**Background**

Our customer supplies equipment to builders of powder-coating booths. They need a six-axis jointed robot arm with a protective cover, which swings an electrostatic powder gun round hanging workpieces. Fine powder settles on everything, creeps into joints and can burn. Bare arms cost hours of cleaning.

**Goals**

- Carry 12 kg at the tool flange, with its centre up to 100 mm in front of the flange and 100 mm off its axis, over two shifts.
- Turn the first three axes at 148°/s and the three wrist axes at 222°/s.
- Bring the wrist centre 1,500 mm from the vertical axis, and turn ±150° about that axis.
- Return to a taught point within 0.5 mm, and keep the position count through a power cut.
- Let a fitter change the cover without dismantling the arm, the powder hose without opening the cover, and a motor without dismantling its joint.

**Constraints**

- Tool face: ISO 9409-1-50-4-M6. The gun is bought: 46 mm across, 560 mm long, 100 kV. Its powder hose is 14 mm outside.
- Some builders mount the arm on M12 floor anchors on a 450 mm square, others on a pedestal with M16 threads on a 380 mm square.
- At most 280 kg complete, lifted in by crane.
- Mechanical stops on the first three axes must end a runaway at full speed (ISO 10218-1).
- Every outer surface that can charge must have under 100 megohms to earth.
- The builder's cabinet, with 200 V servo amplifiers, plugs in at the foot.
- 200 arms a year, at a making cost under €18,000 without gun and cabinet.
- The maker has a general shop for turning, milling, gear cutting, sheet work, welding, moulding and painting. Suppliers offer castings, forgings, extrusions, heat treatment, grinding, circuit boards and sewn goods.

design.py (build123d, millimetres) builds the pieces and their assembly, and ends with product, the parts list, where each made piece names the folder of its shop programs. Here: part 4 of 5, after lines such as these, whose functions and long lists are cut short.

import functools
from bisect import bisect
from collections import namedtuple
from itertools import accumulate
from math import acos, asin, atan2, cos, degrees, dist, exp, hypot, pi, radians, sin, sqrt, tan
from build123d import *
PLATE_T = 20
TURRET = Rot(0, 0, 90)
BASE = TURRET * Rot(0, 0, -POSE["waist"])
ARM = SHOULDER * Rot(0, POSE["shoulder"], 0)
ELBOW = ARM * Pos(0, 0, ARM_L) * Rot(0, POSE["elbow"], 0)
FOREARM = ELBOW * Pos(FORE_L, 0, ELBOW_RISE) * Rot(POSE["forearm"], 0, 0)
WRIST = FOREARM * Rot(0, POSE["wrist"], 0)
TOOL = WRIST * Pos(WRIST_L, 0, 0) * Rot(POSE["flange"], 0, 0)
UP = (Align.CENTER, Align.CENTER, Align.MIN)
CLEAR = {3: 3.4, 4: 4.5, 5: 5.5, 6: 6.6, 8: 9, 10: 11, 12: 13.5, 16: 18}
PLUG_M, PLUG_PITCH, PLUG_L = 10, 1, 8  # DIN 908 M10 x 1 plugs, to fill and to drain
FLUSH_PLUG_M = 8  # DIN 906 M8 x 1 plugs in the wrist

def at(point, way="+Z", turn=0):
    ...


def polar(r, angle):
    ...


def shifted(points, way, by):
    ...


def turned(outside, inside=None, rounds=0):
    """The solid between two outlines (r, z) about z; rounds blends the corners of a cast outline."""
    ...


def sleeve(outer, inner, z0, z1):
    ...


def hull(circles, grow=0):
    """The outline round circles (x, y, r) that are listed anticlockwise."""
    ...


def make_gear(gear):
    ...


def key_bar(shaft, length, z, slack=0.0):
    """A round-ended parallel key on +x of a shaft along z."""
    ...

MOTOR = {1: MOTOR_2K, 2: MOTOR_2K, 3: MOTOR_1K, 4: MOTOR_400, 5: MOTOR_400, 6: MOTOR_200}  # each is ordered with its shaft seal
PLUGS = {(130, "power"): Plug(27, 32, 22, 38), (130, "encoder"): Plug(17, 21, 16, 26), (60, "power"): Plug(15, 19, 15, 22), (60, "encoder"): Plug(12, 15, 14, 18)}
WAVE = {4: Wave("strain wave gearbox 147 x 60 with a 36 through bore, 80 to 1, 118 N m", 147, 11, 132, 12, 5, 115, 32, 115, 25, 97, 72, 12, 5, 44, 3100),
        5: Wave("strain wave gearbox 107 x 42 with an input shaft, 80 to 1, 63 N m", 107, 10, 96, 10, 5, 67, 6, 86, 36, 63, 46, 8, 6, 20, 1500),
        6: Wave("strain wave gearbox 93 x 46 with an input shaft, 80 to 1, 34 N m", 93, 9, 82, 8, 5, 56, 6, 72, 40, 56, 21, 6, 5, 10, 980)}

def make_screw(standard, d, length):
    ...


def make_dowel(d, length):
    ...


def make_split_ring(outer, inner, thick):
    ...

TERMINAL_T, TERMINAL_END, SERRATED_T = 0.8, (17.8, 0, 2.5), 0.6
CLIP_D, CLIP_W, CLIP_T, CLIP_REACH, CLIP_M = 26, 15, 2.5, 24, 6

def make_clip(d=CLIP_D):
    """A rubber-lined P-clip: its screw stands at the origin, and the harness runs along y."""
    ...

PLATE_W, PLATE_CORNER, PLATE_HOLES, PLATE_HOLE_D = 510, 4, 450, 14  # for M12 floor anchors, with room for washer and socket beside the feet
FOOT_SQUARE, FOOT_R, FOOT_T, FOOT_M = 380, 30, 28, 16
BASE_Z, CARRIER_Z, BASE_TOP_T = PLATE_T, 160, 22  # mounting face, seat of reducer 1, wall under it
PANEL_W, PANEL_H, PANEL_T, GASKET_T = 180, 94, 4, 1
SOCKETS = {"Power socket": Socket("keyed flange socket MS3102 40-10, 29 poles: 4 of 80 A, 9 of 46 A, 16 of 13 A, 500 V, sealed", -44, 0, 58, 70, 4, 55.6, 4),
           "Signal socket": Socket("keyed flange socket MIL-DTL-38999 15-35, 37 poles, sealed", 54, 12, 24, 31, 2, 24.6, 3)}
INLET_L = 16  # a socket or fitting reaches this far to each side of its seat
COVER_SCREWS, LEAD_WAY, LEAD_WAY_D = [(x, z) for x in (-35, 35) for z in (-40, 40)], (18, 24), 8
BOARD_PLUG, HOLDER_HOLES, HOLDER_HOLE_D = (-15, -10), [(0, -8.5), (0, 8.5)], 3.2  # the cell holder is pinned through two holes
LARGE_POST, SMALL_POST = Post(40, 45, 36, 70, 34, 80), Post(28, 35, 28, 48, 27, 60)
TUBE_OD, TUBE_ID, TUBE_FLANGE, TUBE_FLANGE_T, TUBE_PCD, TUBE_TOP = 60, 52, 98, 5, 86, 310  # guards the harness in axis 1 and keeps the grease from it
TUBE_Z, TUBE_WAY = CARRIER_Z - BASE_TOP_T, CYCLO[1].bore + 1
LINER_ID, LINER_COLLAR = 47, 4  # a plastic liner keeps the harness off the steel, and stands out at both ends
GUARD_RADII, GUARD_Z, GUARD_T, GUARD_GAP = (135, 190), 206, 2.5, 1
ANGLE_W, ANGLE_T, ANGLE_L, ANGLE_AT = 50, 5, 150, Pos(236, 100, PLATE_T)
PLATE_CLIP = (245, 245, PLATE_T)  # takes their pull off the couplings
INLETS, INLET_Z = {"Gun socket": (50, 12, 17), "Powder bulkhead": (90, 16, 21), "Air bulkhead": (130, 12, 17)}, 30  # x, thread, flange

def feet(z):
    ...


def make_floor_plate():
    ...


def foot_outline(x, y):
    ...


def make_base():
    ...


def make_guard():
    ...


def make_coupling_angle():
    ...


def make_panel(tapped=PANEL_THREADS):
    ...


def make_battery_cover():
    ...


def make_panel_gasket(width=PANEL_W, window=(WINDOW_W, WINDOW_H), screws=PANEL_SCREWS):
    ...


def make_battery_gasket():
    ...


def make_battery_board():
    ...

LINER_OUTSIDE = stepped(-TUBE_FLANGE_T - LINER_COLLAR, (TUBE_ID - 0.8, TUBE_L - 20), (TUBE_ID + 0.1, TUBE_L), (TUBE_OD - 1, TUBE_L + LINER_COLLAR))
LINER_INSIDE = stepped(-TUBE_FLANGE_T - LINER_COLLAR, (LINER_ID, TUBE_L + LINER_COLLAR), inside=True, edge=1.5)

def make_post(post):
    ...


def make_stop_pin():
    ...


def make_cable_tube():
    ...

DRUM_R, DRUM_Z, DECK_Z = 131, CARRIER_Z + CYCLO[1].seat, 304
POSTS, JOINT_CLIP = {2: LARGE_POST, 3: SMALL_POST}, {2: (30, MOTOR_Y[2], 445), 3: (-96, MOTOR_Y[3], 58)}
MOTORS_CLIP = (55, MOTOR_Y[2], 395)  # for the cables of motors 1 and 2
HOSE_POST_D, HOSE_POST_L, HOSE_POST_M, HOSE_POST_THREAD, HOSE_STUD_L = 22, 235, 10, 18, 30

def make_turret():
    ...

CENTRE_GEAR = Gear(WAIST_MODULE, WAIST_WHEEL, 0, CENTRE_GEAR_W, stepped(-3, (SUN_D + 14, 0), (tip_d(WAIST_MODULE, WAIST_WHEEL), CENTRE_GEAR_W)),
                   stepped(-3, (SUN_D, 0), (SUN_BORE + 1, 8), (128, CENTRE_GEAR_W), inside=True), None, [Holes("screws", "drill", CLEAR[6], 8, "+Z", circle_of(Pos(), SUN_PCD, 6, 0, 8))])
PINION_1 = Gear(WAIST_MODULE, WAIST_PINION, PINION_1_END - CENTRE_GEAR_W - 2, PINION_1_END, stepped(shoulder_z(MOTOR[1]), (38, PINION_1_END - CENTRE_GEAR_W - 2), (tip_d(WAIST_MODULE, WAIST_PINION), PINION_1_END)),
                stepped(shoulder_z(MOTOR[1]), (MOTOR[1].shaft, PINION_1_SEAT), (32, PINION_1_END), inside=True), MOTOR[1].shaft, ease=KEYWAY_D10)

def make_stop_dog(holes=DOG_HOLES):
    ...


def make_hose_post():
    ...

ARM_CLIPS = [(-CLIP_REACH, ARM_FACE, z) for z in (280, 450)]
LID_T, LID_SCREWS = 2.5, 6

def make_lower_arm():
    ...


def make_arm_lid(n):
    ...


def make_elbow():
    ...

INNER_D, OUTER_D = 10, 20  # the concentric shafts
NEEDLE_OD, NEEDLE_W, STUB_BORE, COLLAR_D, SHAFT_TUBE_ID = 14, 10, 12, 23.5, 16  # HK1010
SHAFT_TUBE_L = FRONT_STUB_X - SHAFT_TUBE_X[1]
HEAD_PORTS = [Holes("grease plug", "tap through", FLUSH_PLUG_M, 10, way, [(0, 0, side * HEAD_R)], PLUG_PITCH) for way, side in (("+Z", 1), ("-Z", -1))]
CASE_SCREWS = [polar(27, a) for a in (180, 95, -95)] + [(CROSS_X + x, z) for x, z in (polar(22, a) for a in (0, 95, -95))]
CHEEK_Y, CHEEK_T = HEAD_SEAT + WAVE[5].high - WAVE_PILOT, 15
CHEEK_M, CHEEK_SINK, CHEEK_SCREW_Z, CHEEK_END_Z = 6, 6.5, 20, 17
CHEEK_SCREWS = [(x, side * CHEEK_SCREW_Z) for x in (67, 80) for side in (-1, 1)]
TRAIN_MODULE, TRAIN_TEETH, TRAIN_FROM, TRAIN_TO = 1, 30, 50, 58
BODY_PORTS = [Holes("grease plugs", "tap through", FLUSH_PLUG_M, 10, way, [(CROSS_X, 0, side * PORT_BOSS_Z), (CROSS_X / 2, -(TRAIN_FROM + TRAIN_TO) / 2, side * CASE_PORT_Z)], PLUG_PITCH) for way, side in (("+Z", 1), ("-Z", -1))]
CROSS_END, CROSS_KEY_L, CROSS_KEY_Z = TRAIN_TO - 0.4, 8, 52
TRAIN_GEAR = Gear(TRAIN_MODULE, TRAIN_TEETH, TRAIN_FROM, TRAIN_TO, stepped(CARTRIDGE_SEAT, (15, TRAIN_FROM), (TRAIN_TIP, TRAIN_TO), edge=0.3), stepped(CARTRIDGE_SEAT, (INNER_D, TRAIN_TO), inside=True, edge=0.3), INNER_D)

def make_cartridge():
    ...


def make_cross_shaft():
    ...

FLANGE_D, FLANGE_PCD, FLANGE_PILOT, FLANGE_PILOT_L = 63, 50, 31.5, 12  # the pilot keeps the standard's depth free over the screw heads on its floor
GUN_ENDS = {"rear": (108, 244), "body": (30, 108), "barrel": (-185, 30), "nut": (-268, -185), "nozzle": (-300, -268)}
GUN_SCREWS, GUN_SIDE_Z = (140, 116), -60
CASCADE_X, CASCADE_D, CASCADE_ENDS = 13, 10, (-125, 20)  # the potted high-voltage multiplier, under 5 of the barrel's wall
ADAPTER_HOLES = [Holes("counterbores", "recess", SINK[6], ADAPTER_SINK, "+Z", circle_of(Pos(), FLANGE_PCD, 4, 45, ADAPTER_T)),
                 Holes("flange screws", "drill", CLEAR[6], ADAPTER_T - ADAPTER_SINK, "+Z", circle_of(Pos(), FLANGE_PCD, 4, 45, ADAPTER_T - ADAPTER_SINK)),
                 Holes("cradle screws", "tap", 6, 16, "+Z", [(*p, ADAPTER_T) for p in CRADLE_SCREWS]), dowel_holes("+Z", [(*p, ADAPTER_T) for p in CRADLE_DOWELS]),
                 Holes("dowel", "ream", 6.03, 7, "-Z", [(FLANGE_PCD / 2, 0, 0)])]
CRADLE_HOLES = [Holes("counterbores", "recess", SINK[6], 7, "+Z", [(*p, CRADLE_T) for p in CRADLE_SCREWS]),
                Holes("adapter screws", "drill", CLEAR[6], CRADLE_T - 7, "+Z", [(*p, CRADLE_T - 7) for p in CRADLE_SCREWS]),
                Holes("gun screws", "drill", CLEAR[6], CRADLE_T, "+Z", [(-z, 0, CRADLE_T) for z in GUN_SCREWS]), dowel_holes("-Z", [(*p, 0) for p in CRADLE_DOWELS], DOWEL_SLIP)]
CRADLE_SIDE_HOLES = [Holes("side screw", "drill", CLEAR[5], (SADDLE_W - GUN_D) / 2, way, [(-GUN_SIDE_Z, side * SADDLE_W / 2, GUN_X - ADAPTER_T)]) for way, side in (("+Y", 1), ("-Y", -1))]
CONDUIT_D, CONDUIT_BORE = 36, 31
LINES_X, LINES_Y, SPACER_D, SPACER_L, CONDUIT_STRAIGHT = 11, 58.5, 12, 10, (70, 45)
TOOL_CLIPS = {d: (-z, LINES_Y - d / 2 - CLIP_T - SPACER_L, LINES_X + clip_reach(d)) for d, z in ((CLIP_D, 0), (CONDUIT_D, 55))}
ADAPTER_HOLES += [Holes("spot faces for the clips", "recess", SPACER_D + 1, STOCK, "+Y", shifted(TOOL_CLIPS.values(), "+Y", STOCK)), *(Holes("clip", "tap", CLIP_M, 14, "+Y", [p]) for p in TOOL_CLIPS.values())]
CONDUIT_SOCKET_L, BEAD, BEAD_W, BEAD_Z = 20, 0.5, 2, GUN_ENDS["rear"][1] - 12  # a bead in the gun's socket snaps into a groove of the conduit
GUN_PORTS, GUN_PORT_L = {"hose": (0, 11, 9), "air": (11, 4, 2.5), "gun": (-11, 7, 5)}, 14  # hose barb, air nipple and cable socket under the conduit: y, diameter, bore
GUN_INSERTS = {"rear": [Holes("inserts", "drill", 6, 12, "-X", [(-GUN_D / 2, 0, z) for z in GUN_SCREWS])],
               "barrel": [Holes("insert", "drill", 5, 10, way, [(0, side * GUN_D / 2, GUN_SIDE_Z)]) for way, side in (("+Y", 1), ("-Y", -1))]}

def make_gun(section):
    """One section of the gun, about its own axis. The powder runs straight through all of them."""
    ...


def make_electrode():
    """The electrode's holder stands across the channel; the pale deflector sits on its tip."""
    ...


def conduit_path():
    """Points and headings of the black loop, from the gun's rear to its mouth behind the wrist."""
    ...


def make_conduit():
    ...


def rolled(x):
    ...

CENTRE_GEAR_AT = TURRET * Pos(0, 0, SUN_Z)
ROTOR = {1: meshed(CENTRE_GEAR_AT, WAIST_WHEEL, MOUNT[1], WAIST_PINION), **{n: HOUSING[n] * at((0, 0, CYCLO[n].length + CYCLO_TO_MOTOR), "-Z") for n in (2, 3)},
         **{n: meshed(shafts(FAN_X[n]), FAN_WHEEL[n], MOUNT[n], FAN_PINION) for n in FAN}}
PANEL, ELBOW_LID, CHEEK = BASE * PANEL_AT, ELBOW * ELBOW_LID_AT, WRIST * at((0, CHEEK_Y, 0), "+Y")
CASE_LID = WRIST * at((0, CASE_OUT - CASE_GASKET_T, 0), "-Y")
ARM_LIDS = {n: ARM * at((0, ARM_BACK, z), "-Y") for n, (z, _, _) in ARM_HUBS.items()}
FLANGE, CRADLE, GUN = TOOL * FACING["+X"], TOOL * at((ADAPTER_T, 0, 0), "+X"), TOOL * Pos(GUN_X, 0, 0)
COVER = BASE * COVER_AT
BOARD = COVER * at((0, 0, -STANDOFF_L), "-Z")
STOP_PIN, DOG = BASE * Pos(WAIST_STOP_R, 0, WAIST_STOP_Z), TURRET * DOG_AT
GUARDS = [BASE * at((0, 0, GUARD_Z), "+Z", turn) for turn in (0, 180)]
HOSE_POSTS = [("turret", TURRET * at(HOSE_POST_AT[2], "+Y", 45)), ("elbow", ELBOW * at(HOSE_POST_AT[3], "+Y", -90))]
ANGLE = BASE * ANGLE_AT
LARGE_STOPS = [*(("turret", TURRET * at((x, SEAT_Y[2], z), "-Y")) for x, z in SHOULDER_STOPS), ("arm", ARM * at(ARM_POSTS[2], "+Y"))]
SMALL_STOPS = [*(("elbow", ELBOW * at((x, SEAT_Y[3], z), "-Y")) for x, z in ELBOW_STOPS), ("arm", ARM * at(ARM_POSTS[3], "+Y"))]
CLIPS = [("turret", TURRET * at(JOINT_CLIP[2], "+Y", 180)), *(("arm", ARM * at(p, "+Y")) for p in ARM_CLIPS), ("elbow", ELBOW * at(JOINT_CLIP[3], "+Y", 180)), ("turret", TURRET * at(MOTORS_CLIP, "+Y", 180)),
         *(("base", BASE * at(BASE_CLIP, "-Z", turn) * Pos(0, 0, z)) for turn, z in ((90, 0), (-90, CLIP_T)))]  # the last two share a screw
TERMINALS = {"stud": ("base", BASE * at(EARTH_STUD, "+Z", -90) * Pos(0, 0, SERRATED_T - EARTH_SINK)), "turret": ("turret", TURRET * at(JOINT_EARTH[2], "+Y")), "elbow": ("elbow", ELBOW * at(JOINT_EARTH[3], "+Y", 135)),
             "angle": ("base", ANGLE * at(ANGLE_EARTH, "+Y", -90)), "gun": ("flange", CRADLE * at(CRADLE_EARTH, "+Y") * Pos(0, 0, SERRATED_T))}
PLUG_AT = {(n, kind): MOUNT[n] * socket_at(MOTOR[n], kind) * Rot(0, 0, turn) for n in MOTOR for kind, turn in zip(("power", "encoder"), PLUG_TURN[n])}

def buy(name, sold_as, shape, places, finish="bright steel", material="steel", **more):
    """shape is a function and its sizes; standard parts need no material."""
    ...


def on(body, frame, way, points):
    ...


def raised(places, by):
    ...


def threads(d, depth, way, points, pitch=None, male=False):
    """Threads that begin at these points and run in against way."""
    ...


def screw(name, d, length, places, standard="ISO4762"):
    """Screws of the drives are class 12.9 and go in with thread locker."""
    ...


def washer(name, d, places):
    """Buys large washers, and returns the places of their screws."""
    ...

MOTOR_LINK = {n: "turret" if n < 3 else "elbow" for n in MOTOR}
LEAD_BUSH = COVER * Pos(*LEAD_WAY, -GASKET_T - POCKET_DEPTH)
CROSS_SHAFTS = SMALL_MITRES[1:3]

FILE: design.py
buy("Wrist plug", "taper screw plug DIN906 M8x1, steel, hexagon socket 4", (make_screw, "ISO4026", FLUSH_PLUG_M, PLUG_L),
    [place for body, frame, ports in (("forearm", FOREARM, HEAD_PORTS), ("wrist", WRIST, BODY_PORTS)) for holes in ports for place in on(body, frame, holes.way, holes.places)], "zinc steel",
    threads=threads(FLUSH_PLUG_M, PLUG_L, "+Z", [(0, 0, 0)], PLUG_PITCH, True))
buy("Train gear key", f"parallel key DIN6885 A 3 x 3 x {CROSS_KEY_L}, steel C45", (key_bar, INNER_D, CROSS_KEY_L, CROSS_KEY_Z), CROSS_SHAFTS)
screw("Train gear screw", 4, 8, washer("Train gear washer", 4, raised(CROSS_SHAFTS, TRAIN_TO)), "ISO7380")
screw("Gear case screw", 3, 10, on("wrist", CASE_LID, "+Z", [(*p, LID_T) for p in CASE_SCREWS]), "ISO7380")
screw("Cheek screw", CHEEK_M, 20, on("wrist", CHEEK, "+Z", [(*p, CHEEK_T - CHEEK_SINK) for p in CHEEK_SCREWS]))

# Gun
buy("Flange dowel", "ISO2338 6x12", (make_dowel, 6, 12), on("flange", FLANGE, "+Z", [(FLANGE_PCD / 2, 0, -6)]))
screw("Adapter screw", 6, 20, on("flange", FLANGE, "+Z", ADAPTER_HOLES[1].places))
screw("Cradle screw", 6, 20, on("flange", CRADLE, "+Z", CRADLE_HOLES[1].places))
screw("Gun screw", 6, 25, on("flange", CRADLE, "-Z", [(-z, 0, 0) for z in GUN_SCREWS]))
screw("Gun side screw", 5, 16, [place for holes in CRADLE_SIDE_HOLES for place in on("flange", CRADLE, holes.way, holes.places)])
SPACERS = [("flange", FLANGE * at(p, "+Y", 90)) for p in TOOL_CLIPS.values()]
HOSE_CLIPS = [("base", BASE * at(PLATE_CLIP)), *raised(HOSE_POSTS, HOSE_POST_L), *raised(SPACERS[:1], SPACER_L)]
buy("Clip spacer", f"aluminium round spacer M{CLIP_M} x {SPACER_L}, plain, outside {SPACER_D}", (sleeve, SPACER_D, CLEAR[CLIP_M], 0, SPACER_L), SPACERS, "aluminium", "aluminium")
buy("Hose clip", f"rubber-lined steel harness clip {CLIP_D} mm, M{CLIP_M}", (make_clip,), HOSE_CLIPS, "black rubber", grams=18)
buy("Conduit clip", f"rubber-lined steel harness clip {CONDUIT_D} mm, M{CLIP_M}", (make_clip, CONDUIT_D), raised(SPACERS[1:], SPACER_L), "black rubber", grams=24)
screw("Hose clip screw", CLIP_M, 12, raised(HOSE_CLIPS[:-1], CLIP_T))
screw("Tool clip screw", CLIP_M, 25, raised(SPACERS, SPACER_L + CLIP_T))
GUN_NAME = "automatic corona powder gun, 100 kV 120 uA, 24 V input"
for section, finish in (("rear", "#c9c6c0 plastic"), ("body", "#3a3c40 plastic"), ("barrel", "#e8a812 plastic"), ("nut", "#2c2e30 plastic"), ("nozzle", "#55585a plastic")):
    buy(f"Gun {section}", GUN_NAME, (make_gun, section), [("flange", GUN)], finish, "plastic", threads=[t for h in GUN_INSERTS.get(section, []) for t in threads(h.d, h.depth, h.way, h.places)])
buy("Gun electrode", GUN_NAME, (make_electrode,), [("flange", GUN)], "#d8d8d4 plastic", "plastic")
buy("Gun cascade", GUN_NAME, (sleeve, CASCADE_D, 0, *CASCADE_ENDS), [("flange", GUN * Pos(CASCADE_X, 0))], "black plastic", "plastic", grams=90)
buy("Hose loop", f"antistatic conduit {CONDUIT_D} x {CONDUIT_BORE}, cut to length", (make_conduit,), [("flange", TOOL)], "#1c1c1e plastic", "PA12")  # it bends with the lines inside it, but is drawn stiff


# ---------------------------------------------------------------- Suit
CLOTH_T = 0.5  # coated polyester with a grid of carbon yarn, under 100 megohms to earth; its seams are sewn with conductive thread
HEM_FADE = 16  # folds die out over this distance from a seam or hem
ELASTIC_T, ELASTIC_W = 1.2, 8
DRAPE = Rot(0, 0, 32)  # skirt, bag and lower sleeve hang in this frame
HOOD = Pos(ELBOW.position) * Rot(0, 0, 74)  # hood and forearm sleeve; its x lies along axis 6


def level(z, x0, x1, y0, y1, full_a=2, full_b=2):
    """A row is one ring of cloth: from end a (x, z) to end b (x, z), y0 to y1 across, and how full it is at a and b (2 is an ellipse)."""
    return x1, z, x0, z, y0, y1, full_a, full_b


def upright(x, y0, y1, z0, z1):
    return x, z0, x, z1, y0, y1, 2, 2


def level_circle(x, y, z, r):
    return level(z, x - r, x + r, y - r, y + r)


def in_hood(frame, *point):
    return tuple((HOOD.inverse() * frame * Pos(*point)).position)


HEM_Z, HEM_R = 220, DRUM_R + ELASTIC_T + CLOTH_T  # the bag's hem grips the turret
PAD_R, PAD_L, PAD_T = 158, 80, 4  # hook-and-loop pads fasten the skirt's top on the guard
SKIRT_TOP, FLAP_R = GUARD_Z + GUARD_T + PAD_T + CLOTH_T, 165  # a flap on the bag's hem turns over that top and covers the slot
LOW_SEAM, HIGH_SEAM, HIGH_SEAM_R = (168, 62, 640, 131), (158, 62, 965), 124
ROOT_SEAM = upright(250, -55, 195, -155, 110)  # hood to forearm sleeve
CUFF_AT, CUFF_TURN = 120, 150  # the cuff grips reducer 6 all round
CUFF_R = WAVE[6].body / 2 + ELASTIC_T + CLOTH_T
CUFF_X, CUFF_Y, CUFF_Z = in_hood(WRIST, CUFF_AT, 0, 0)

# Each section: rows; rings; points round, how they crowd, and toward which angle; single folds; folds of both sides; gather.
# A fold is (height, width to its left, width to its right, places); a place is (row, angle round the ring).
# A gather is (depth, slant, angle of the high side, how the folds crowd toward the first row, and the place and lift of each ring of one fold).
SUIT = {
    "skirt": (
        [level(BASE_Z + FOOT_T, -232, 232, -292, 240, 2.3, 2.2), level(90, -238, 238, -304, 240, 2.2, 2.1), level(150, -240, 238, -275, 226, 2.1, 2),
         level(195, -222, 212, -242, 210, 2.2, 2), level(SKIRT_TOP, -202, 196, -220, 196, 2.1, 2), level_circle(0, 0, SKIRT_TOP, 140)], 15, (48, 0.15, -90),
        [(60, 55, 55, (0.7, -136), (0.7, -115), (0.7, -94))],  # room for the cabinet's two angled plugs
        [(-12, 9, 14, (5, -157), (4, -140), (3, -124)), (9, 18, 9, (4.2, -132), (5, -92), (4, -52)), (-10, 9, 12, (4.7, -47), (3.6, -51), (2.5, -56)),
         (9, 9, 14, (2.9, -9), (2.4, -17), (2.3, -32)), (-14, 12, 20, (3.6, -130), (2, -135), (0.2, -128)), (-14, 20, 12, (3.2, -95), (1.8, -100), (0.2, -108)),
         (-12, 12, 18, (3.4, -68), (2, -62), (0.2, -66)), (-10, 12, 14, (3, -160), (1.6, -165), (0.2, -160))],
        None),
    "bag": (
        [level_circle(0, 0, HEM_Z, HEM_R), level(238, -152, 152, -162, 150), level(256, -165, 222, -196, 189, 2.1, 2.3), level(290, -158, 304, -220, 242, 2.2, 2.8),
         level(345, -153, 334, -228, 308, 2.3, 3.1), level(420, -168, 345, -222, 346, 2.2, 3.2), level(495, -170, 354, -209, 356, 2.2, 3.2), level(545, -149, 349, -156, 369, 2.2, 2.8),
         level(590, -101, 326, -105, 370, 2.2, 2.5), level(620, -20, 304, -76, 280, 2.1, 2.2), level_circle(*LOW_SEAM)], 40, (68, 0.45, -85),
        [(18, 12, 22, (8.4, -17), (7.3, -26), (5.9, -40), (4.2, -47), (3.8, -54)),
         (-24, 10, 12, (8.1, -145), (7.9, -127), (7.4, -117), (7.4, -108)), (13, 26, 9, (3.2, -134), (3.1, -120), (3.8, -109), (3.3, -90), (3.2, -71), (3.5, -60))],
        [(17, 9, 32, (6.6, -140), (4.9, -119), (4.2, -102), (3.3, -82)), (-13, 11, 15, (6.9, -129), (5.7, -118), (4.9, -114)), (-6, 9, 9, (5.3, -115), (4.8, -107), (4.4, -99)),
         (16, 42, 9, (8.8, -159), (8.2, -130), (7.5, -117)), (13, 9, 28, (6.6, -145), (7.3, -144), (8, -137)), (8, 10, 15, (9.5, -133), (8.4, -86), (7.5, -60)),
         (-9, 15, 17, (9, -138), (7.9, -101), (7.2, -85)), (7, 8, 8, (7.4, -56), (7.3, -46), (7.2, -35)), (8, 8, 8, (6.6, -56), (7, -46), (7.2, -35)),
         (5, 7, 7, (8.1, -53), (8.1, -41), (7.7, -31)), (7, 16, 8, (4.7, -67), (4.5, -60), (4.3, -51)), (5, 9, 9, (5.9, -60), (6.2, -53), (6.2, -46)),
         (-7, 9, 9, (6.2, -136), (5.5, -135), (4.8, -136)), (-6, 8, 8, (7.1, -140), (6.7, -130), (6.2, -126)), (6, 14, 20, (4.6, -75), (4.1, -80), (3.4, -83)),
         (-9, 8, 8, (7.5, -162), (7.7, -146), (7.8, -138))],
        None),
    "sleeve": (
        [level_circle(*LOW_SEAM), level(675, 46, 312, -66, 200), level(760, 58, 318, -62, 198), level(850, 56, 320, -64, 198), level(920, 46, 294, -64, 190),
         level_circle(*HIGH_SEAM, HIGH_SEAM_R)], 48, (36, 0.15, -70),
        [(22, 9, 11, (1.3, -50), (1.45, -10), (1.4, 25)), (12, 7, 7, (1.75, -45), (1.85, -10), (1.8, 25)), (16, 7, 9, (0.5, -45), (0.75, -10), (0.7, 25)),
         (15, 18, 7, (3, -60), (3.3, -15), (3.3, 25))],
        [],
        (8, 0.06, -15, 0.15, ((0, -2.5), (0.1, 0.4), (0.74, 0.25), (0.84, -2.5)))),  # its furrows hold the cloth that the longest reach takes
    "hood": (
        [level_circle(*in_hood(DRAPE, *HIGH_SEAM), HIGH_SEAM_R), (144, -168, -96, -142, -226, 26, 2, 2), (168, -158, -133, -100, -226, 108, 2, 2.4), (182, -153, -232, -6, -239, 180, 2.2, 2.6),
         (193, -150, -271, 102, -250, 204, 2.3, 2.4), (203, -149, -221, 254, -248, 199, 2.3, 2.3), (211, -149, -105, 263, -208, 212, 2.3, 2.3), (219, -149, 41, 270, -174, 212, 2.3, 2.5),
         (228, -150, 162, 236, -113, 210, 2.2, 2.4), (238, -152, 226, 162, -66, 205, 2.1, 2.2), ROOT_SEAM], 50, (68, 0.5, -128),
        [(-26, 13, 22, (5.2, -136), (4.4, -130), (3.7, -125))],
        [(19, 48, 13, (4.3, -144), (3.5, -149), (2.7, -152), (1.2, -194)), (-13, 10, 17, (4.4, -163), (3.9, -154), (3.4, -152)),
         (-10, 10, 18, (4.3, -179), (3.8, -174), (3.4, -173)), (-12, 12, 12, (3.8, -190), (3.5, -193), (3.3, -201)),
         (14, 9, 36, (5.2, -135), (6.1, -139), (6.4, -123), (6.5, -108)), (13, 9, 40, (7.1, -122), (4.9, -87), (4.2, -78), (3.5, -68)),
         (15, 26, 11, (3, -151), (2.6, -146), (2.2, -137), (1.9, -115), (1, -108)), (-12, 8, 13, (2.8, -130), (3, -117), (3, -106)),
         (-10, 10, 12, (3.4, -87), (3, -93), (2.7, -99)), (-7, 15, 15, (2.9, -147), (3.2, -133), (3.8, -119)), (-15, 10, 10, (4.8, -147), (4.7, -141), (4.8, -135)),
         (9, 9, 18, (4.5, -171), (4.7, -158), (4.7, -147)), (-9, 8, 8, (6.3, -147), (6.4, -138), (6.4, -130)), (-9, 8, 9, (6.6, -129), (6.8, -125), (7, -122)),
         (7, 14, 8, (0.6, -142), (0.8, -108), (2.4, -63)), (9, 22, 12, (5.1, -159), (4.7, -166), (4.4, -181), (4.1, -188)),
         (-10, 8, 8, (4.9, -148), (4.95, -143), (4.95, -139)), (-7, 7, 7, (4.5, -141), (4.7, -138), (4.8, -133)), (-10, 7, 7, (6.7, -127), (6.8, -121), (6.7, -112)),
         (-8, 6, 6, (2.4, -132), (2.6, -123), (2.8, -116)), (-6, 6, 6, (2.9, -144), (2.7, -140), (2.7, -134)), (-8, 6, 6, (2.5, -121), (2.2, -114), (2.1, -106)),
         (-7, 6, 8, (0.3, -170), (0.35, -140), (0.5, -115)), (-8, 6, 8, (0.3, -108), (0.5, -83), (1.5, -52))],
        None),
    "forearm": (
        [ROOT_SEAM, upright(340, -6, 224, -202, 44), upright(450, 31, 245, -252, -15), upright(560, 69, 271, -305, -68), upright(660, 111, 301, -319, -116),
         upright(740, 122, 322, -344, -141), upright(790, 126, 330, -356, -155), upright(825, 134, 326, -352, -166), upright(847, 156, 290, -316, -188),
         upright(CUFF_X, CUFF_Y - CUFF_R, CUFF_Y + CUFF_R, CUFF_Z - CUFF_R, CUFF_Z + CUFF_R)], 42, (24, 0.1, -90),
        [(16, 14, 9, (3, -50), (3.1, -15), (3.1, 30)), (12, 8, 12, (4.2, -60), (4.3, -25), (4.3, 20)), (20, 40, 40, (4.2, 122), (6, 132), (8, 135))],
        [],
        (16, 0.03, 150, -0.1, ((0, -0.55), (1 / 3, 0.4), (2 / 3, 0.25)))),
}
SUIT_AT = {"skirt": ("base", DRAPE), "bag": ("turret", DRAPE), "sleeve": ("arm", DRAPE), "hood": ("elbow", HOOD), "forearm": ("forearm", HOOD)}
# A section is sewn from flat panels, and its seams run through these places, in their order round the ring.
# The first is the closure: there the cloth is open from end to end, and one edge laps over the other on a hook-and-loop tape. It runs on from the bag's hem to the cuff.
SEAMS = {
    "skirt": [((0, -112), (5, -112)), ((0, -56), (3.2, -50), (5, -47)), ((0, 90), (5, 90)), ((0, -134), (3.6, -134), (5, -146))],
    "bag": [((0, -58), (3.2, -57), (3.7, -56), (4.4, -52), (5.1, -47), (6.1, -44), (6.7, -39), (7.4, -33), (8.3, -25), (10, -21)),
            ((0, 110), (10, 110)),
            ((0, -144), (4.9, -140), (6.1, -137), (7.1, -139), (8.7, -148), (10, -165)), ((0, -78), (3.2, -68), (4.5, -66), (5.2, -64), (6.1, -60), (7.2, -58), (8.9, -55), (10, -55))],
    "sleeve": [((0, -21), (0.4, -11), (2, -7), (5, 42)), ((0, -100), (1.2, -99), (2.6, -98), (3.5, -87), (5, -70)), ((0, -68), (1.3, -72), (2.4, -72), (3.3, -69), (5, -45))],
    "hood": [((0, 0), (10, 0)),
             ((0, 120), (10, 120)),
             ((0, -195), (3.4, -206), (3.8, -196), (4.1, -188), (4.4, -181), (4.7, -167), (5, -161), (10, -165)),
             ((0, -110), (1.2, -114), (1.9, -120), (2.6, -146), (3.5, -150), (4.2, -144), (4.8, -137), (6.1, -138), (7.2, -116), (10, -104))],
    "forearm": [((0, 0), (9, 0)), ((0, 180), (9, 180))],
}
SEAM_W, SEAM_LIFT, TAPE_W, TAPE_T, PLY_GAP = 5, 1.3, 25, 1, 0.02
PALE_W, PALE_RINGS = 11, slice(15, 38)  # on these rings of the bag and up the lower sleeve, the tape's pale edge stands out from under the lap
GATHER_R = 100  # where the cuff gathers the cloth to less than this radius, lap and seams narrow with it
POST_HOLE_D, POST_HOLE_L = HOSE_POST_D + 0.5, 85  # bag and hood are buttoned over the hose posts, within this length of their tops; the holes are drawn without their binding
POST_HOLES = {name: SUIT_AT[name][1].inverse() * top for name, (_, top) in zip(("bag", "hood"), raised(HOSE_POSTS, HOSE_POST_L))}


def smooth(rows, t):
    """The row at place t (1.5 lies between rows 1 and 2), on curves that never overshoot the rows."""
    k = min(int(t), len(rows) - 2)
    u, before, after = t - k, rows[max(k - 1, 0)], rows[min(k + 2, len(rows) - 1)]
    ease = lambda p, q: 2 * p * q / (p + q) if p * q > 0 else 0
    out = []
    for o, a, b, c in zip(before, rows[k], rows[k + 1], after):
        p, q = ease(a - o, b - a) if k else b - a, ease(b - a, c - b) if k < len(rows) - 2 else b - a
        out.append((1 + 2 * u) * (1 - u) ** 2 * a + u * (1 - u) ** 2 * p + u * u * (3 - 2 * u) * b + u * u * (u - 1) * q)
    return out


def on_ring(row, angle):
    """The point of a row's ring at that angle: 0 is its end a, 90 its side y1, 180 its end b."""
    ax, az, bx, bz, y0, y1, full_a, full_b = row
    c, s = cos(radians(angle)), sin(radians(angle))
    n = full_a + (full_b - full_a) * (1 - c) / 2
    r = (abs(c) ** n + abs(s) ** n) ** (-1 / n)
    u, v = (1 - r * c) / 2, (1 + r * s) / 2
    return ax + (bx - ax) * u, y0 + (y1 - y0) * v, az + (bz - az) * u


def minus(p, q):
    return p[0] - q[0], p[1] - q[1], p[2] - q[2]


def dot(p, q):
    return p[0] * q[0] + p[1] * q[1] + p[2] * q[2]


def across(p, q):
    n = p[1] * q[2] - p[2] * q[1], p[2] * q[0] - p[0] * q[2], p[0] * q[1] - p[1] * q[0]
    return tuple(v / hypot(*n) for v in n)


def moved(p, way, by):
    return p[0] + way[0] * by, p[1] + way[1] * by, p[2] + way[2] * by


def square(ring):
    """The direction square to a flat ring."""
    return across(minus(ring[len(ring) // 3], ring[0]), minus(ring[2 * len(ring) // 3], ring[0]))


def bisector(before, p, after):
    """The direction of a line of points at p, halfway between its two legs."""
    a, b = minus(p, before), minus(after, p)
    return moved(a, b, hypot(*a) / hypot(*b))


def outward(rings):
    """The outward direction at every point of a stack of rings; on the two end rings it lies in the ring's plane, unless the cloth ends flat."""
    last, n = len(rings) - 1, len(rings[0])
    flat = abs(dot(minus(rings[-1][0], rings[-2][0]), square(rings[-1]))) < PLY_GAP
    ahead = lambda i, j: bisector(*(r[j] for r in rings[i - 1:i + 2])) if 0 < i < last else minus(rings[i][j], rings[i - 1][j]) if i and flat else square(rings[i])
    return [[across(bisector(r[j - 1], r[j], r[(j + 1) % n]), ahead(i, j)) for j in range(n)] for i, r in enumerate(rings)]


def mitred(rings, ways):
    """The outward directions, lengthened at sharp folds, so that the cloth beside them keeps most of its thickness."""
    long = lambda n, leg: moved((0, 0, 0), n, max(1, 0.86 / sqrt(max(1 - dot(n, leg) ** 2 / dot(leg, leg), 0.35))))
    return [ways[0], *([long(n, minus(q, p)) for p, q, n in zip(*ring)] for ring in zip(rings[1:], rings[2:], ways[1:])), ways[-1]]


def diagonals(rings, ways):
    """Whether each mesh is split along its second diagonal: the one that follows the fold is taken, unless it is much the longer."""
    spots = [[(*n, *(c / (2 * HEM_FADE) for c in p)) for p, n in zip(*ring)] for ring in zip(rings, ways)]
    return [[dist(low[j - 1], high[j]) > dist(low[j], high[j - 1]) for j in (*range(1, len(low)), 0)] for low, high in zip(spots, spots[1:])]


def between(xs, ys, x):
    k = min(max(bisect(xs, x), 1), len(xs) - 1)
    return ys[k - 1] + (ys[k] - ys[k - 1]) * (x - xs[k - 1]) / (xs[k] - xs[k - 1])


def fold_line(fold, turn, parts):
    places = fold[3:]
    return [(t, a + turn) for t, a in (smooth(places, k / parts) for k in range(parts * (len(places) - 1) + 1))]


def fold_lift(rows, fold, turn):
    """How far one fold lifts the cloth at a point: a ridge (or a furrow) along a curve through its places, dying out at both ends."""
    height, left, right = fold[:3]
    line = [on_ring(smooth(rows, t), a) for t, a in fold_line(fold, turn, 5)]
    legs = [(a, d := minus(b, a), dot(d, d)) for a, b in zip(line, line[1:])]
    middle = line[len(legs) // 2]
    reach = max(hypot(*minus(p, middle)) for p in line) + 2.5 * max(left, right)

    def lift(p, normal):
        if hypot(*minus(p, middle)) > reach:
            return 0
        gap, k, u = min((hypot(*minus(p, moved(a, d, u := min(max(dot(minus(p, a), d) / dd, 0), 1)))), k, u) for k, (a, d, dd) in enumerate(legs))
        side = dot(minus(p, legs[k][0]), across(normal, legs[k][1])) / (gap + 1)
        return height * sin(pi * (k + u + 1) / (len(legs) + 2)) * exp(-(gap / (right + (left - right) * (1 + side) / 2)) ** 2)
    return lift


def gathered(gather, i, count, angle):
    """Ring i of a gathered sleeve: how far along it lies, and its lift. Folds slant, wander, run together and die out."""
    depth, slant, toward, crowd, fold = gather
    place, lift = fold[i % len(fold)]
    a, k, folds = radians(angle), i // len(fold) + place, count / len(fold)
    u = k / folds
    free = min(1, 5 * u, 5 * (1 - u))
    wander = 0.26 * sin(2 * a + 0.8 * k) + 0.16 * sin(3 * a - 1.2 * k + 1) + 0.07 * sin(5 * a + 1.7 * k)
    u += free * (wander / folds + slant * (0.3 + u) * cos(a - radians(toward)))
    strength = 0.75 + 0.3 * sin(2 * a + 2.3 * round(k - 0.3)) + 0.2 * sin(5 * a - 1.3 * round(k - 0.3))
    return u + crowd * u * (u - 1), depth * strength * lift


def ring_angles(name, t):
    """The angles of a ring's points at row t, from the closure's lower edge on; those of a seam have its lift, the others None."""
    rows, _, (around, crowd, near), *_ = SUIT[name]
    row, steps = smooth(rows, t), range(-around, 2 * around + 1)
    crowded = [near - 180 + 360 * j / around + degrees(crowd * sin(2 * pi * j / around)) for j in steps]
    beside = lambda a, by: a + by / max(hypot(*minus(on_ring(row, a + 0.5), on_ring(row, a - 0.5))), radians(GATHER_R))
    in_turn = lambda angles: [angles[0] + (a - angles[0]) % 360 for a in angles] + [angles[0] + 360]
    start, *stitched, end = in_turn([between(*zip(*seam), t) for seam in SEAMS[name]])
    usual = [between(crowded, steps, a) for a in in_turn([between(*zip(*seam), len(rows) / 2) for seam in SEAMS[name]])]
    seams = [[(beside(start, -TAPE_W), 0), (start, SEAM_LIFT), (beside(start, SEAM_W / 2), 0), (beside(start, PALE_W), 0)],
             *([(beside(a, -SEAM_W / 2), 0), (a, SEAM_LIFT), (beside(a, SEAM_W / 2), 0)] for a in stitched), [(beside(end, -TAPE_W), 0)]]
    ring = seams[0]
    for seam, u, v in zip(seams[1:], usual, usual[1:]):
        first, last, parts = between(crowded, steps, ring[-1][0]), between(crowded, steps, seam[0][0]), max(round(v - u) - 1, 1)
        ring += [(between(steps, crowded, first + (last - first) * k / parts), None) for k in range(1, parts)] + seam
    return ring[:-1]

@functools.cache
def draped(name):
    """One section of the suit, ring by ring: its outer points, its inner points, the outward directions, and how each mesh is split."""
    rows, count, (_, _, near), swells, folds, gather = SUIT[name]
    folds = [(f, 0) for f in swells + folds] + [(f, 180) for f in folds if abs(f[0]) > 10]  # the far side has the deeper folds of the near one
    fine = [k / 20 for k in range(20 * (len(rows) - 1) + 1)]
    marks = [[on_ring(smooth(rows, t), a) for a in (near - 30, near + 30)] for t in fine]
    run = [0, *accumulate(max(hypot(*minus(p, q)) for p, q in zip(a, b)) for a, b in zip(marks, marks[1:]))]
    share = [s / run[-1] for s in run]
    angles, welts = zip(*(zip(*ring_angles(name, between(share, fine, i / count))) for i in range(count + 1)))
    grid = [[[*(gathered(gather, i, count, a) if gather else (i / count, 0)), a] for a in ring] for i, ring in enumerate(angles)]
    column = lambda ring, a: (between(ring, range(len(ring)), b := min((a - ring[0]) % 360 + ring[0], ring[-1])), b)
    nearest = {}
    for fold in [f for f, turn in folds if not turn and not gather]:  # points beside a fold move onto its crest
        line = [(u := count * between(fine, share, t), *column(angles[round(u)], a)) for t, a in fold_line(fold, 0, 60)]
        for (u, v, a), (u2, v2, _) in zip(line, line[1:]):
            i, j, gap = round(u), round(v), hypot(u - round(u), v - round(v))
            if 1 < i < count - 1 and set(welts[i][j - 1:j + 2]) == {None} and gap * hypot(u2 - u, v2 - v) < 0.45 * max(abs(u2 - u), abs(v2 - v)) and gap < nearest.get((i, j), 0.45):
                nearest[i, j], grid[i][j] = gap, [u / count, 0, a]
    rings = [[on_ring(smooth(rows, between(share, fine, u)), a) for u, _, a in ring] for ring in grid]
    lifts = [fold_lift(rows, *f) for f in folds]
    held = rings[-1:] if name == "skirt" else (rings[0], rings[-1])
    fade = lambda p: sin(pi / 2 * min(1, *(abs(dot(minus(p, r[0]), square(r))) / HEM_FADE for r in held))) ** 2
    folded = [[moved(p, n, fade(p) * (g[1] + sum(f(p, n) for f in lifts))) for p, n, g in zip(*ring)] for ring in zip(rings, outward(rings), grid)]
    normals = outward(folded)
    ways = mitred(folded, normals) if name == "sleeve" else normals
    return *([[moved(p, n, (welt or 0) * fade(p) - depth) for p, n, welt in zip(*ring)] for ring in zip(folded, ways, welts)] for depth in (0, CLOTH_T)), ways, diagonals(folded, normals)


def facets(rings, splits, closed=True):
    """Triangles over a stack of rings."""
    for i in range(len(rings) - 1):
        for j in range(len(rings[0]) - (not closed)):
            k = (j + 1) % len(rings[0])
            a, b, c, d = rings[i][j], rings[i][k], rings[i + 1][k], rings[i + 1][j]
            yield from ((b, c, d), (b, d, a)) if splits[i][j] else ((a, b, c), (a, c, d))


def rim_of(grid):
    return grid[0] + [ring[-1] for ring in grid[1:]] + grid[-1][-2::-1] + [ring[0] for ring in grid[-2::-1]]


def layer(low, high, splits):
    """The cloth between two grids of points; its creases are small flat facets."""
    walls = [corners for a, b, c, d in zip(rim_of(low), rim_of(low)[1:], rim_of(high)[1:], rim_of(high)) for corners in ((a, b, c), (a, c, d))]
    return Solid(Shell([Face(Wire.make_polygon(corners)) for corners in (*facets(low, splits, False), *facets(high, splits, False), *walls)]))


def lifted(points, ways, by):
    return [[moved(p, n, by) for p, n in zip(*ring)] for ring in zip(points, ways)]


def make_cloth(name):
    """Each ring runs on over its first two points, as the lap. The two plies there are drawn one cloth thick together."""
    points, _, ways, splits = ([ring + ring[:2] for ring in grid] for grid in draped(name))
    rest = len(points[0]) - 2
    outer, inner = [CLOTH_T - PLY_GAP, 2 * PLY_GAP] + [0] * rest, [CLOTH_T] * rest + [CLOTH_T - 2 * PLY_GAP, PLY_GAP]
    with BuildPart() as cloth:
        add(layer(*([[moved(p, n, -depth) for p, n, depth in zip(*ring, skin)] for ring in zip(points, ways)] for skin in (inner, outer)), splits), clean=False)
        if name in POST_HOLES:
            add(POST_HOLES[name] * sleeve(POST_HOLE_D, 0, -POST_HOLE_L, 0), clean=False, mode=Mode.SUBTRACT)
    return cloth.part


def make_valance():
    """A tape inside the skirt's hem that hangs to the floor. It is cut out for the plate and the feet, and parts with the closure."""
    _, inner, ways, splits = draped("skirt")
    plies = [[[*ring, moved(ring[0], minus(ring[-1], ring[0]), 0.03)] for ring in lifted(inner[:2], ways, -depth)] for depth in (PLY_GAP, PLY_GAP + TAPE_T)]
    with BuildPart() as valance:
        add(layer(*([[(x, y, 0) for x, y, _ in ply[0]], *ply] for ply in plies), [splits[0]] * 2), clean=False)
        with BuildSketch(DRAPE.inverse() * BASE) as plate:
            Rectangle(PLATE_W + 1, PLATE_W + 1)
        extrude(plate.sketch, PLATE_T + 0.1, clean=False, mode=Mode.SUBTRACT)
        with BuildSketch(DRAPE.inverse() * BASE) as notches:
            add([hull(foot_outline(x, y), 0.5) for x, y, _ in feet(0)])
        extrude(notches.sketch, BASE_Z + FOOT_T + 0.5, clean=False, mode=Mode.SUBTRACT)
    return valance.part


def make_strip(name, rings, columns, side):
    """A tape on a section, outside (side 1) or inside (-1)."""
    points, ways, splits = ([ring[columns] for ring in draped(name)[k][rings]] for k in (side < 0, 2, 3))
    with BuildPart() as strip:
        add(layer(lifted(points, ways, side * PLY_GAP), lifted(points, ways, side * (PLY_GAP + TAPE_T)), splits), clean=False)
    return strip.part


LABEL_AT, LABEL_L, LABEL_W, LABEL_R = Plane((79, -180, 492), x_dir=(47, -10, -6.5), z_dir=(-9, -80, 58)).location, 205, 120, 3  # sewn on the bag
TAG_AT, TAG_W, TAG_H, TAG_T = Plane((101, -222.9, 408.6), x_dir=(1, 0, -0.06), z_dir=(0.006, -1, 0.1)).location, 47, 32, 1
STRAP_Y, STRAP_W, STRAP_T, STRAP_TURN, STRAP_REACH = 70, 25, 1.2, 90, 123.2  # ties the hood to motor 3
TETHER_X, TETHER_TURN, TETHER_RADII, TETHER_REACH = 554, 50, (32.2, 31.1), 105  # a strap round the forearm, whose tail is sewn to the sleeve under the hose keeper


def under_label(margin=12):
    """The bag's points, outward directions and diagonals round the label, in the label's frame."""
    plane, (outer, _, ways, splits) = Plane(LABEL_AT), draped("bag")
    axes, origin = [tuple(v) for v in (plane.x_dir, plane.y_dir, plane.z_dir)], tuple(plane.origin)
    points = [[tuple(dot(minus(p, origin), a) for a in axes) for p in ring] for ring in outer]
    near = [(i, j) for i, ring in enumerate(points) for j, (x, y, z) in enumerate(ring) if abs(x) < LABEL_L / 2 + margin and abs(y) < LABEL_W / 2 + margin and z > -margin - 25]
    rows, columns = (slice(min(k) - 1, max(k) + 2) for k in zip(*near))
    return [ring[columns] for ring in points[rows]], [[tuple(dot(n, a) for a in axes) for n in ring[columns]] for ring in ways[rows]], [ring[columns] for ring in splits[rows]]


def make_label():
    points, ways, splits = under_label()
    with BuildPart() as label:
        add(layer(lifted(points, ways, PLY_GAP), lifted(points, ways, PLY_GAP + CLOTH_T), splits), clean=False)
        with BuildSketch():
            RectangleRounded(LABEL_L, LABEL_W, LABEL_R)
        extrude(amount=150, both=True, mode=Mode.INTERSECT)
    return label.part


def make_tag():
    with BuildPart() as tag:
        with BuildSketch() as outline:
            Polygon((-TAG_W / 2 - 2, 0), (0, -TAG_H - 1), (TAG_W / 2 + 2, 0), align=None)
            fillet(outline.vertices(), 1.5)
        extrude(amount=TAG_T)
    return tag.part


def make_band(outline, grow, width):
    """A closed tape round a hull of circles."""
    with BuildPart() as band:
        extrude(hull(outline, grow), width, dir=(0, 0, 1))
        extrude(hull(outline), width, dir=(0, 0, 1), mode=Mode.SUBTRACT)
    return band.part


def make_forearm_strap():
    with BuildPart() as strap:
        with Locations((TETHER_RADII[0] - STRAP_T, 0)):
            Box(TETHER_REACH - TETHER_RADII[0] + STRAP_T, 2 * STRAP_T, STRAP_W, align=(Align.MIN, Align.CENTER, Align.MIN))
        Cone(*(r + STRAP_T for r in TETHER_RADII), STRAP_W, align=UP)
        Cone(*TETHER_RADII, STRAP_W, align=UP, mode=Mode.SUBTRACT)
    return strap.part


def on_cloth(name, t, angle, side):
    """Body and frame of something that is sewn on a section, outside (side 1) or inside (-1), on the fold that stands out most; y runs along the section."""
    aim, ahead, beside = (on_ring(smooth(SUIT[name][0], t + dt), angle + da) for dt, da in ((0, 0), (0.01, 0), (0, 1)))
    normal = moved((0, 0, 0), across(minus(beside, aim), minus(ahead, aim)), side)
    foot = max((p for ring in draped(name)[side < 0] for p in ring if hypot(*minus(p, aim)) < 45), key=lambda p: dot(p, normal))
    body, frame = SUIT_AT[name]
    return body, frame * Plane(foot, x_dir=minus(beside, aim), z_dir=normal).location


def make_hem_flap():
    return make_split_ring(2 * FLAP_R, 2 * (DRUM_R + ELASTIC_T), CLOTH_T)


def make_keeper():
    with BuildPart() as keeper:
        with BuildSketch(Plane.XZ):
            with Locations((0, KEEPER_R + STRAP_T)):
                Circle(KEEPER_R + STRAP_T)
                Circle(KEEPER_R, mode=Mode.SUBTRACT)
        extrude(amount=STRAP_W / 2, both=True)
    return keeper.part


def make_earth_tab():
    with BuildPart() as tab:
        with BuildSketch(Plane.XZ):
            with Locations((0, TAB_L / 2)):
                SlotOverall(TAB_L, TAB_W, rotation=90)
        extrude(amount=STRAP_T / 2, both=True)
    return tab.part


STRAP_LOOP = [(STRAP_REACH - STRAP_T - 5, 0, 5), *((*polar((MOTOR[3].frame / 2 - 1.1) / cos(radians(22.5)), 22.5 + 45 * k), 0.1) for k in range(1, 7))]
KEEPER_R, TAB_W, TAB_L = 16, 15, 25
KEEPER = on_cloth("forearm", 2.6, 90, 1)  # a lined loop that guides the gun's lines
EARTH_TABS = {"stud": on_cloth("skirt", 1.8, -74, -1), "turret": on_cloth("bag", 5.5, 80, -1), "elbow": on_cloth("hood", 2.2, 150, -1)}  # by the terminal that earths each
HEM = DRAPE * at((0, 0, HEM_Z + 2 - ELASTIC_W), "+Z", 180 + SEAMS["bag"][0][0][1])
for name, body, frame, r in (("Hem elastic", "turret", HEM, DRUM_R), ("Cuff elastic", "wrist", WRIST * at((CUFF_AT - 2, 0, 0), "+X", CUFF_TURN), WAVE[6].body / 2)):
    buy(name, f"woven elastic band {ELASTIC_W} x {ELASTIC_T}", (make_split_ring, 2 * (r + ELASTIC_T), 2 * r, ELASTIC_W), [(body, frame)], "#d2401f fabric", "fabric", flexible=True)  # it parts with the closure
TAPES = {"skirt": "Skirt tape", "bag": "Bag tape", "sleeve": "Sleeve tape", "hood": "Hood tape", "forearm": "Forearm tape"}
for section, name in TAPES.items():  # hook side and loop side are drawn as one strip under the lap
    buy(name, "sew-on hook-and-loop tape, cut to length", (make_strip, section, slice(section in ("skirt", "bag"), None), slice(2), -1), [SUIT_AT[section]], "#d2401f fabric", "fabric")
buy("Closure tape", "sew-on loop tape, cut to length", (make_strip, "bag", PALE_RINGS, slice(1, 4), 1), [SUIT_AT["bag"]], "#e2cfb8 fabric", "fabric")
buy("Sleeve closure tape", "sew-on loop tape, cut to length", (make_strip, "sleeve", slice(None), slice(1, 4), 1), [SUIT_AT["sleeve"]], "#e2cfb8 fabric", "fabric")
buy("Valance", "sew-on coated fabric tape, cut to fit", (make_valance,), [SUIT_AT["skirt"]], "#d2401f fabric", "fabric")
buy("Skirt pad", f"hook-and-loop pad {TAPE_W} x {PAD_L}, one side self-adhesive and one to sew on", (Box, TAPE_W, PAD_L, PAD_T),
    [("base", BASE * Rot(0, 0, 45 + 90 * k) * Pos(PAD_R, 0, GUARD_Z + GUARD_T + PAD_T / 2)) for k in range(4)], "black fabric", "fabric")
buy("Hose keeper", f"sew-on webbing loop {STRAP_W} wide, with a smooth lining", (make_keeper,), [KEEPER], "black fabric", "fabric")
buy("Earth tab", "sew-on tab of conductive webbing, with the press stud of an earth lead", (make_earth_tab,), list(EARTH_TABS.values()), "black fabric", "fabric")
buy("Hood strap", f"hook-and-loop strap {STRAP_W} wide", (make_band, STRAP_LOOP, STRAP_T, STRAP_W), [("elbow", ELBOW * at((0, STRAP_Y, 0), "+Y", STRAP_TURN))], "black fabric", "fabric")
buy("Forearm strap", f"hook-and-loop strap {STRAP_W} wide", (make_forearm_strap,), [("forearm", rolled(TETHER_X) * Rot(0, 0, TETHER_TURN))], "black fabric", "fabric")


# ---------------------------------------------------------------- Harness
STRANDS = {"power 3": (11, 0, 0), "encoder 3": (6, 9.5, 0), "power 4": (7, 9.5, 52), "encoder 4": (6, 9.5, -52), "power 5": (7, 9.5, -154), "encoder 5": (6, 9.5, 154),
           "power 6": (7, 9.5, 103), "encoder 6": (6, 9.5, -103), "power 1": (13, 20, 24), "encoder 1": (6, 17, 62), "power 2": (13, 20, -24), "encoder 2": (6, 17, -62),
           "hose": (14, 0, 0), "air": (6, 10, 0), "gun": (6, 10, 180), "earth": (3, 9, 90)}  # diameter, and radius and angle in its bundle: the motors', or the gun's
OWN_CLIP = {"power 1": (6.5, 80), "encoder 1": (9.5, -10), "power 2": (6.5, -100), "encoder 2": (9.5, 170)}  # radius and angle of these four in the clips that they have to themselves
STRAND_FINISH = {"hose": "#30343a rubber", "air": "blue rubber", "gun": "grey rubber", "earth": "yellow rubber", "power": "orange rubber", "encoder": "green rubber"}
LINK_FRAMES = {"base": BASE, "turret": TURRET, "arm": ARM, "elbow": ELBOW, "forearm": FOREARM, "wrist": WRIST, "flange": TOOL}
CLIP_RISE, UPWARD = CLIP_D / 2 + CLIP_T, (0, 0, 1)


def station(body, p, ahead, left=(0, 1, 0), frame=None):
    """A place on a bundle's way, in its link's frame: the middle, the heading, and the side from which the strands' angles count."""
    return body, (frame or LINK_FRAMES[body]) * Plane(p, x_dir=Vector(ahead).cross(Vector(left)).cross(Vector(ahead)), z_dir=ahead).location


def through_clip(body, x, y, z):
    return station(body, (x, y + CLIP_RISE, z), UPWARD)


def in_clip(clip, sense, side):
    """Through a clip along its y or against it; the strands' angles count from its x or against it."""
    return station(clip[0], (CLIP_REACH, 0, CLIP_RISE), (0, sense, 0), (side, 0, 0), clip[1])


def into_clip(clip, sense, y):
    """From the connector box round the bell's wall, and through one of the base's clips."""
    return [station("base", (-80, y, 66), (1, y / 100, 0)), in_clip(clip, sense, sense)]


# Between its clips in the base and on the turret the harness is free for a metre, in one open coil and up the tube: the waist twists it by under 180 degrees a metre.
THROUGH_WAIST = [station("base", (96, 0, 50), (0, -1, -0.1), (1, 0, 0)), station("base", (0, -118, 38), (-1, 0, 0), (0, -1, 0)), station("base", (-118, -18, 38), (0, 1, 0), (-1, 0, 0)),
                 station("base", (-62, 34, 44), (1, -0.1, 0.3)), station("base", (0, -5, TUBE_Z - 14), UPWARD), station("turret", (0, -5, TUBE_TOP + LINER_COLLAR), UPWARD)]
UP_THE_ARM = [through_clip("turret", *shifted([JOINT_CLIP[2]], "-X", CLIP_REACH)[0]),
              station("turret", (30, 130, 555), (0.8, 1, 0.4)), station("turret", (140, 165, 575), (1, -0.3, 0.3)), station("turret", (205, 30, 605), (0.1, -1, 0.3)),  # slack loop of axis 2
              *(through_clip("arm", *p) for p in shifted(ARM_CLIPS, "+X", CLIP_REACH)),
              station("arm", (-50, -35, 545), (-1, 0.1, 0.7)), station("arm", (-178, -100, 642), (-0.7, 0.3, 0.9)), station("elbow", (-185, 5, -55), (0.5, 1, 0.8)),  # slack loop of axis 3
              through_clip("elbow", *shifted([JOINT_CLIP[3]], "-X", CLIP_REACH)[0])]
BRANCHES = {"power 1": ((2, 84, 458), (-1, 0.65, 0.25)), "encoder 1": ((8, 62, 472), (-1, 0.2, 0.6)), "encoder 2": ((62, 140, 512), (0.4, 1, 0.25)),
            "power 3": ((-110, 105, 160), (0.2, 1, 0)), "encoder 3": ((-105, 110, 120), (0.4, 1, -0.1)), "power 4": ((-130, 70, 150), (0.6, 1, 0.7)),
            "encoder 4": ((-150, 70, 120), (0.1, 1, 0.7)), "power 5": ((-115, 5, 165), (0.4, -0.8, 1)), "encoder 5": ((-150, -20, 160), (0.1, -1, 0.5)), "power 6": ((-100, 40, 195), (1, 0.1, 0.6))}  # between the bundle and a plug
# The powder hose, the air tube, the gun's cable and an earth lead run outside the suit, each in one length. They lie in a spiral wrap, which is not drawn
# They are clamped on the floor plate, the turret, the elbow and the gun's adapter, and each span has the slack for its own axes.
OVER_THE_SUIT = [in_clip(HOSE_CLIPS[0], 1, 1), station("base", (420, 370, 12), (1, 0, 0), (0, -1, 0)), station("base", (850, 230, 12), (0, -1, 0), (-1, 0, 0)), station("base", (520, 190, 12), (-1, 0.3, 0)),
                 station("turret", (228, 275, 380), (-0.1, 0, 1), (1, 0, 0)), in_clip(HOSE_CLIPS[1], -1, 1),
                 station("turret", (590, 260, 610), (1, 0, 0.8), (1, 0, 0)), station("arm", (410, 255, 530), (-1.1, 0, 1), (1, 0, 0)), in_clip(HOSE_CLIPS[2], -1, 1),
                 station("elbow", (15, 262, 110), UPWARD, (1, 0, 0)), station("elbow", (130, 252, 190), (1, -0.15, -0.3), (0, 0, -1)),
                 station("elbow", (400, 190, -10), (0.45, -0.1, -0.9), (0, -1, 0)), station("elbow", (590, 170, -250), (0.9, 0, 0.45), (0, -1, 0)), station("elbow", (555, 150, -5), (-0.45, -0.05, 0.9), (0, -1, 0)),
                 station(KEEPER[0], (0, 0, KEEPER_R + STRAP_T), (0, 1, 0), (0, 0, -1), KEEPER[1]),
                 station("flange", (-75, 135, -60), (0.8, -0.35, -0.6), (0, -1, 0)), in_clip(HOSE_CLIPS[3], 1, 1)]
IN_THE_CONDUIT = [station("flange", p, -Vector(ahead)) for p, ahead in conduit_path()[:0:-1]]
TAG_CORDS = [[(22, -2, 1, (-0.3, 1)), (30, 20, 0.5, (1, 0)), (23, -2, 1, (-1, -1))], [(-8, -20, 1, (-1, -0.6)), (-48, -46, 6, (-1, -0.7))]]  # its loop and its tail


def node(body, frame, p, heading):
    return [body, [round(c, 2) for c in (frame * Pos(*p)).position], [round(c, 3) for c in (Location((0, 0, 0), frame.orientation) * Pos(Vector(heading).normalized())).position]]


def in_bundle(strand, stations, spot=None):
    return [node(*place, (*polar(*spot or STRANDS[strand][1:]), 0), UPWARD) for place in stations]


def motor_cable(strand):
    """From the connector plate to a motor's plug."""
    kind, n = strand.split()[0], int(strand.split()[1])
    socket, plug, link = SOCKETS["Power socket" if kind == "power" else "Signal socket"], PLUGS[MOTOR[n].frame, kind], MOTOR_LINK[n]
    dx, dy = polar(0.3 * socket.barrel, 60 * n + 90)
    first, onward = (into_clip(CLIPS[5], -1, 62), UP_THE_ARM) if n > 2 else (into_clip(CLIPS[6], 1, 96), [through_clip("turret", *shifted([MOTORS_CLIP], "-X", CLIP_REACH)[0])])
    return [node("base", PANEL, (socket.x + dx, socket.y + dy, PANEL_T - INLET_L), (0, 0, -1)),
            *in_bundle(strand, first, OWN_CLIP.get(strand)), *in_bundle(strand, THROUGH_WAIST), *in_bundle(strand, onward, OWN_CLIP.get(strand)),
            *([node(link, LINK_FRAMES[link], *BRANCHES[strand])] if strand in BRANCHES else []), node(link, PLUG_AT[n, kind], (plug.reach, 0, plug.high), (-1, 0, 0))]


def gun_line(strand):
    """From the coupling angle through the hose loop onto its port in the gun; the earth lead ends on the gun's cradle."""
    if strand == "earth":
        return [node(*TERMINALS["angle"], TERMINAL_END, (1, 0, 0)), *in_bundle(strand, OVER_THE_SUIT), node("flange", TOOL, (40, 58, 38), (0.6, -0.1, 1)), node(*TERMINALS["gun"], TERMINAL_END, (-1, 0, 0))]
    x = INLETS[{"gun": "Gun socket", "air": "Air bulkhead", "hose": "Powder bulkhead"}[strand]][0]
    return [node("base", ANGLE, (x, ANGLE_T + INLET_L, INLET_Z), (0, 1, 0)), *in_bundle(strand, OVER_THE_SUIT + IN_THE_CONDUIT),
            node("flange", GUN, (0, GUN_PORTS[strand][0], GUN_ENDS["rear"][1] - CONDUIT_SOCKET_L), (0, 0, -1))]


CABLES = [{"d": d, "finish": STRAND_FINISH[strand.split()[0]], "through": motor_cable(strand) if " " in strand else gun_line(strand)} for strand, (d, _, _) in STRANDS.items()]
CABLES += [{"d": 3, "finish": "red rubber", "through": [  # from the battery board, with a loop that lets its cover come off
    node("base", BOARD, (*BOARD_PLUG, 9), UPWARD), node("base", COVER, (-19, -8, -34), (0, -1, 0)), node("base", COVER, (0, -28, -35), (1, 0, 0)), node("base", COVER, (LEAD_WAY[0], 10, -22), (0, 1, 0)),
    *(node("base", LEAD_BUSH, (0, 0, z), (0, 0, -1)) for z in (2, -28)), node("base", BASE, (-10, -124, 100), (-1, 0, 0)), node("base", BASE, (-105, -66, 94), (-1, 0.7, 0)),
    node("base", PANEL, (*SOCKETS["Signal socket"][1:3], PANEL_T - INLET_L), UPWARD)]}]
CABLES += [{"d": 3, "finish": STRAND_FINISH["earth"], "through": [node(*TERMINALS[place], TERMINAL_END, (1, 0, 0)), node(*tab, (0, 0, TAB_L), (0, 0, -1))]} for place, tab in EARTH_TABS.items()]  # to the suit
CABLES += [{"d": 1.5, "finish": "#e88a4c fabric", "through": [node("turret", DRAPE * TAG_AT, (x, y, z), (*ahead, 0)) for x, y, z, ahead in cord]} for cord in TAG_CORDS]


if __name__ == "__main__":
    cartridge, cross_shaft, train_gear = make_cartridge(), make_cross_shaft(), make_gear(TRAIN_GEAR)
    stop_post, small_stop_post, shaft_tube = make_post(LARGE_POST), make_post(SMALL_POST), sleeve(OUTER_D, SHAFT_TUBE_ID, 0, SHAFT_TUBE_L)
    guard, hose_post = make_guard(), make_hose_post()
    assembly = Compound(children=[
        BASE * make_floor_plate(),  # Floor plate-1
        BASE * make_base(),  # Base-1
        PANEL * make_panel(),  # Connector plate-1
        PANEL * Pos(0, 0, -GASKET_T) * make_panel_gasket(),  # Connector gasket-1
        COVER * make_battery_cover(),  # Battery cover-1
        COVER * Pos(0, 0, -GASKET_T) * make_battery_gasket(),  # Battery gasket-1
        BOARD * make_battery_board(),  # Battery board-1
        BASE * Pos(0, 0, TUBE_Z) * make_cable_tube(),  # Cable tube-1
        BASE * Pos(0, 0, TUBE_Z) * turned(LINER_OUTSIDE, LINER_INSIDE),  # Tube liner-1
        STOP_PIN * make_stop_pin(),  # Stop pin-1
        *[place * guard for place in GUARDS],  # Waist guard
        *[place * hose_post for _, place in HOSE_POSTS],  # Hose post
        ANGLE * make_coupling_angle(),  # Coupling angle-1
        *[place * stop_post for _, place in LARGE_STOPS],  # Stop post
        *[place * small_stop_post for _, place in SMALL_STOPS],  # Small stop post
        TURRET * make_turret(),  # Turret-1
        DOG * make_stop_dog(),  # Stop dog-1
        CENTRE_GEAR_AT * make_gear(CENTRE_GEAR),  # Centre gear-1
        ROTOR[1] * make_gear(PINION_1),  # Waist pinion-1
        ARM * make_lower_arm(),  # Lower arm-1
        ARM_LIDS[2] * make_arm_lid(2),  # Shoulder lid-1
        ARM_LIDS[3] * make_arm_lid(3),  # Upper lid-1
        ELBOW * make_elbow(),  # Elbow housing-1
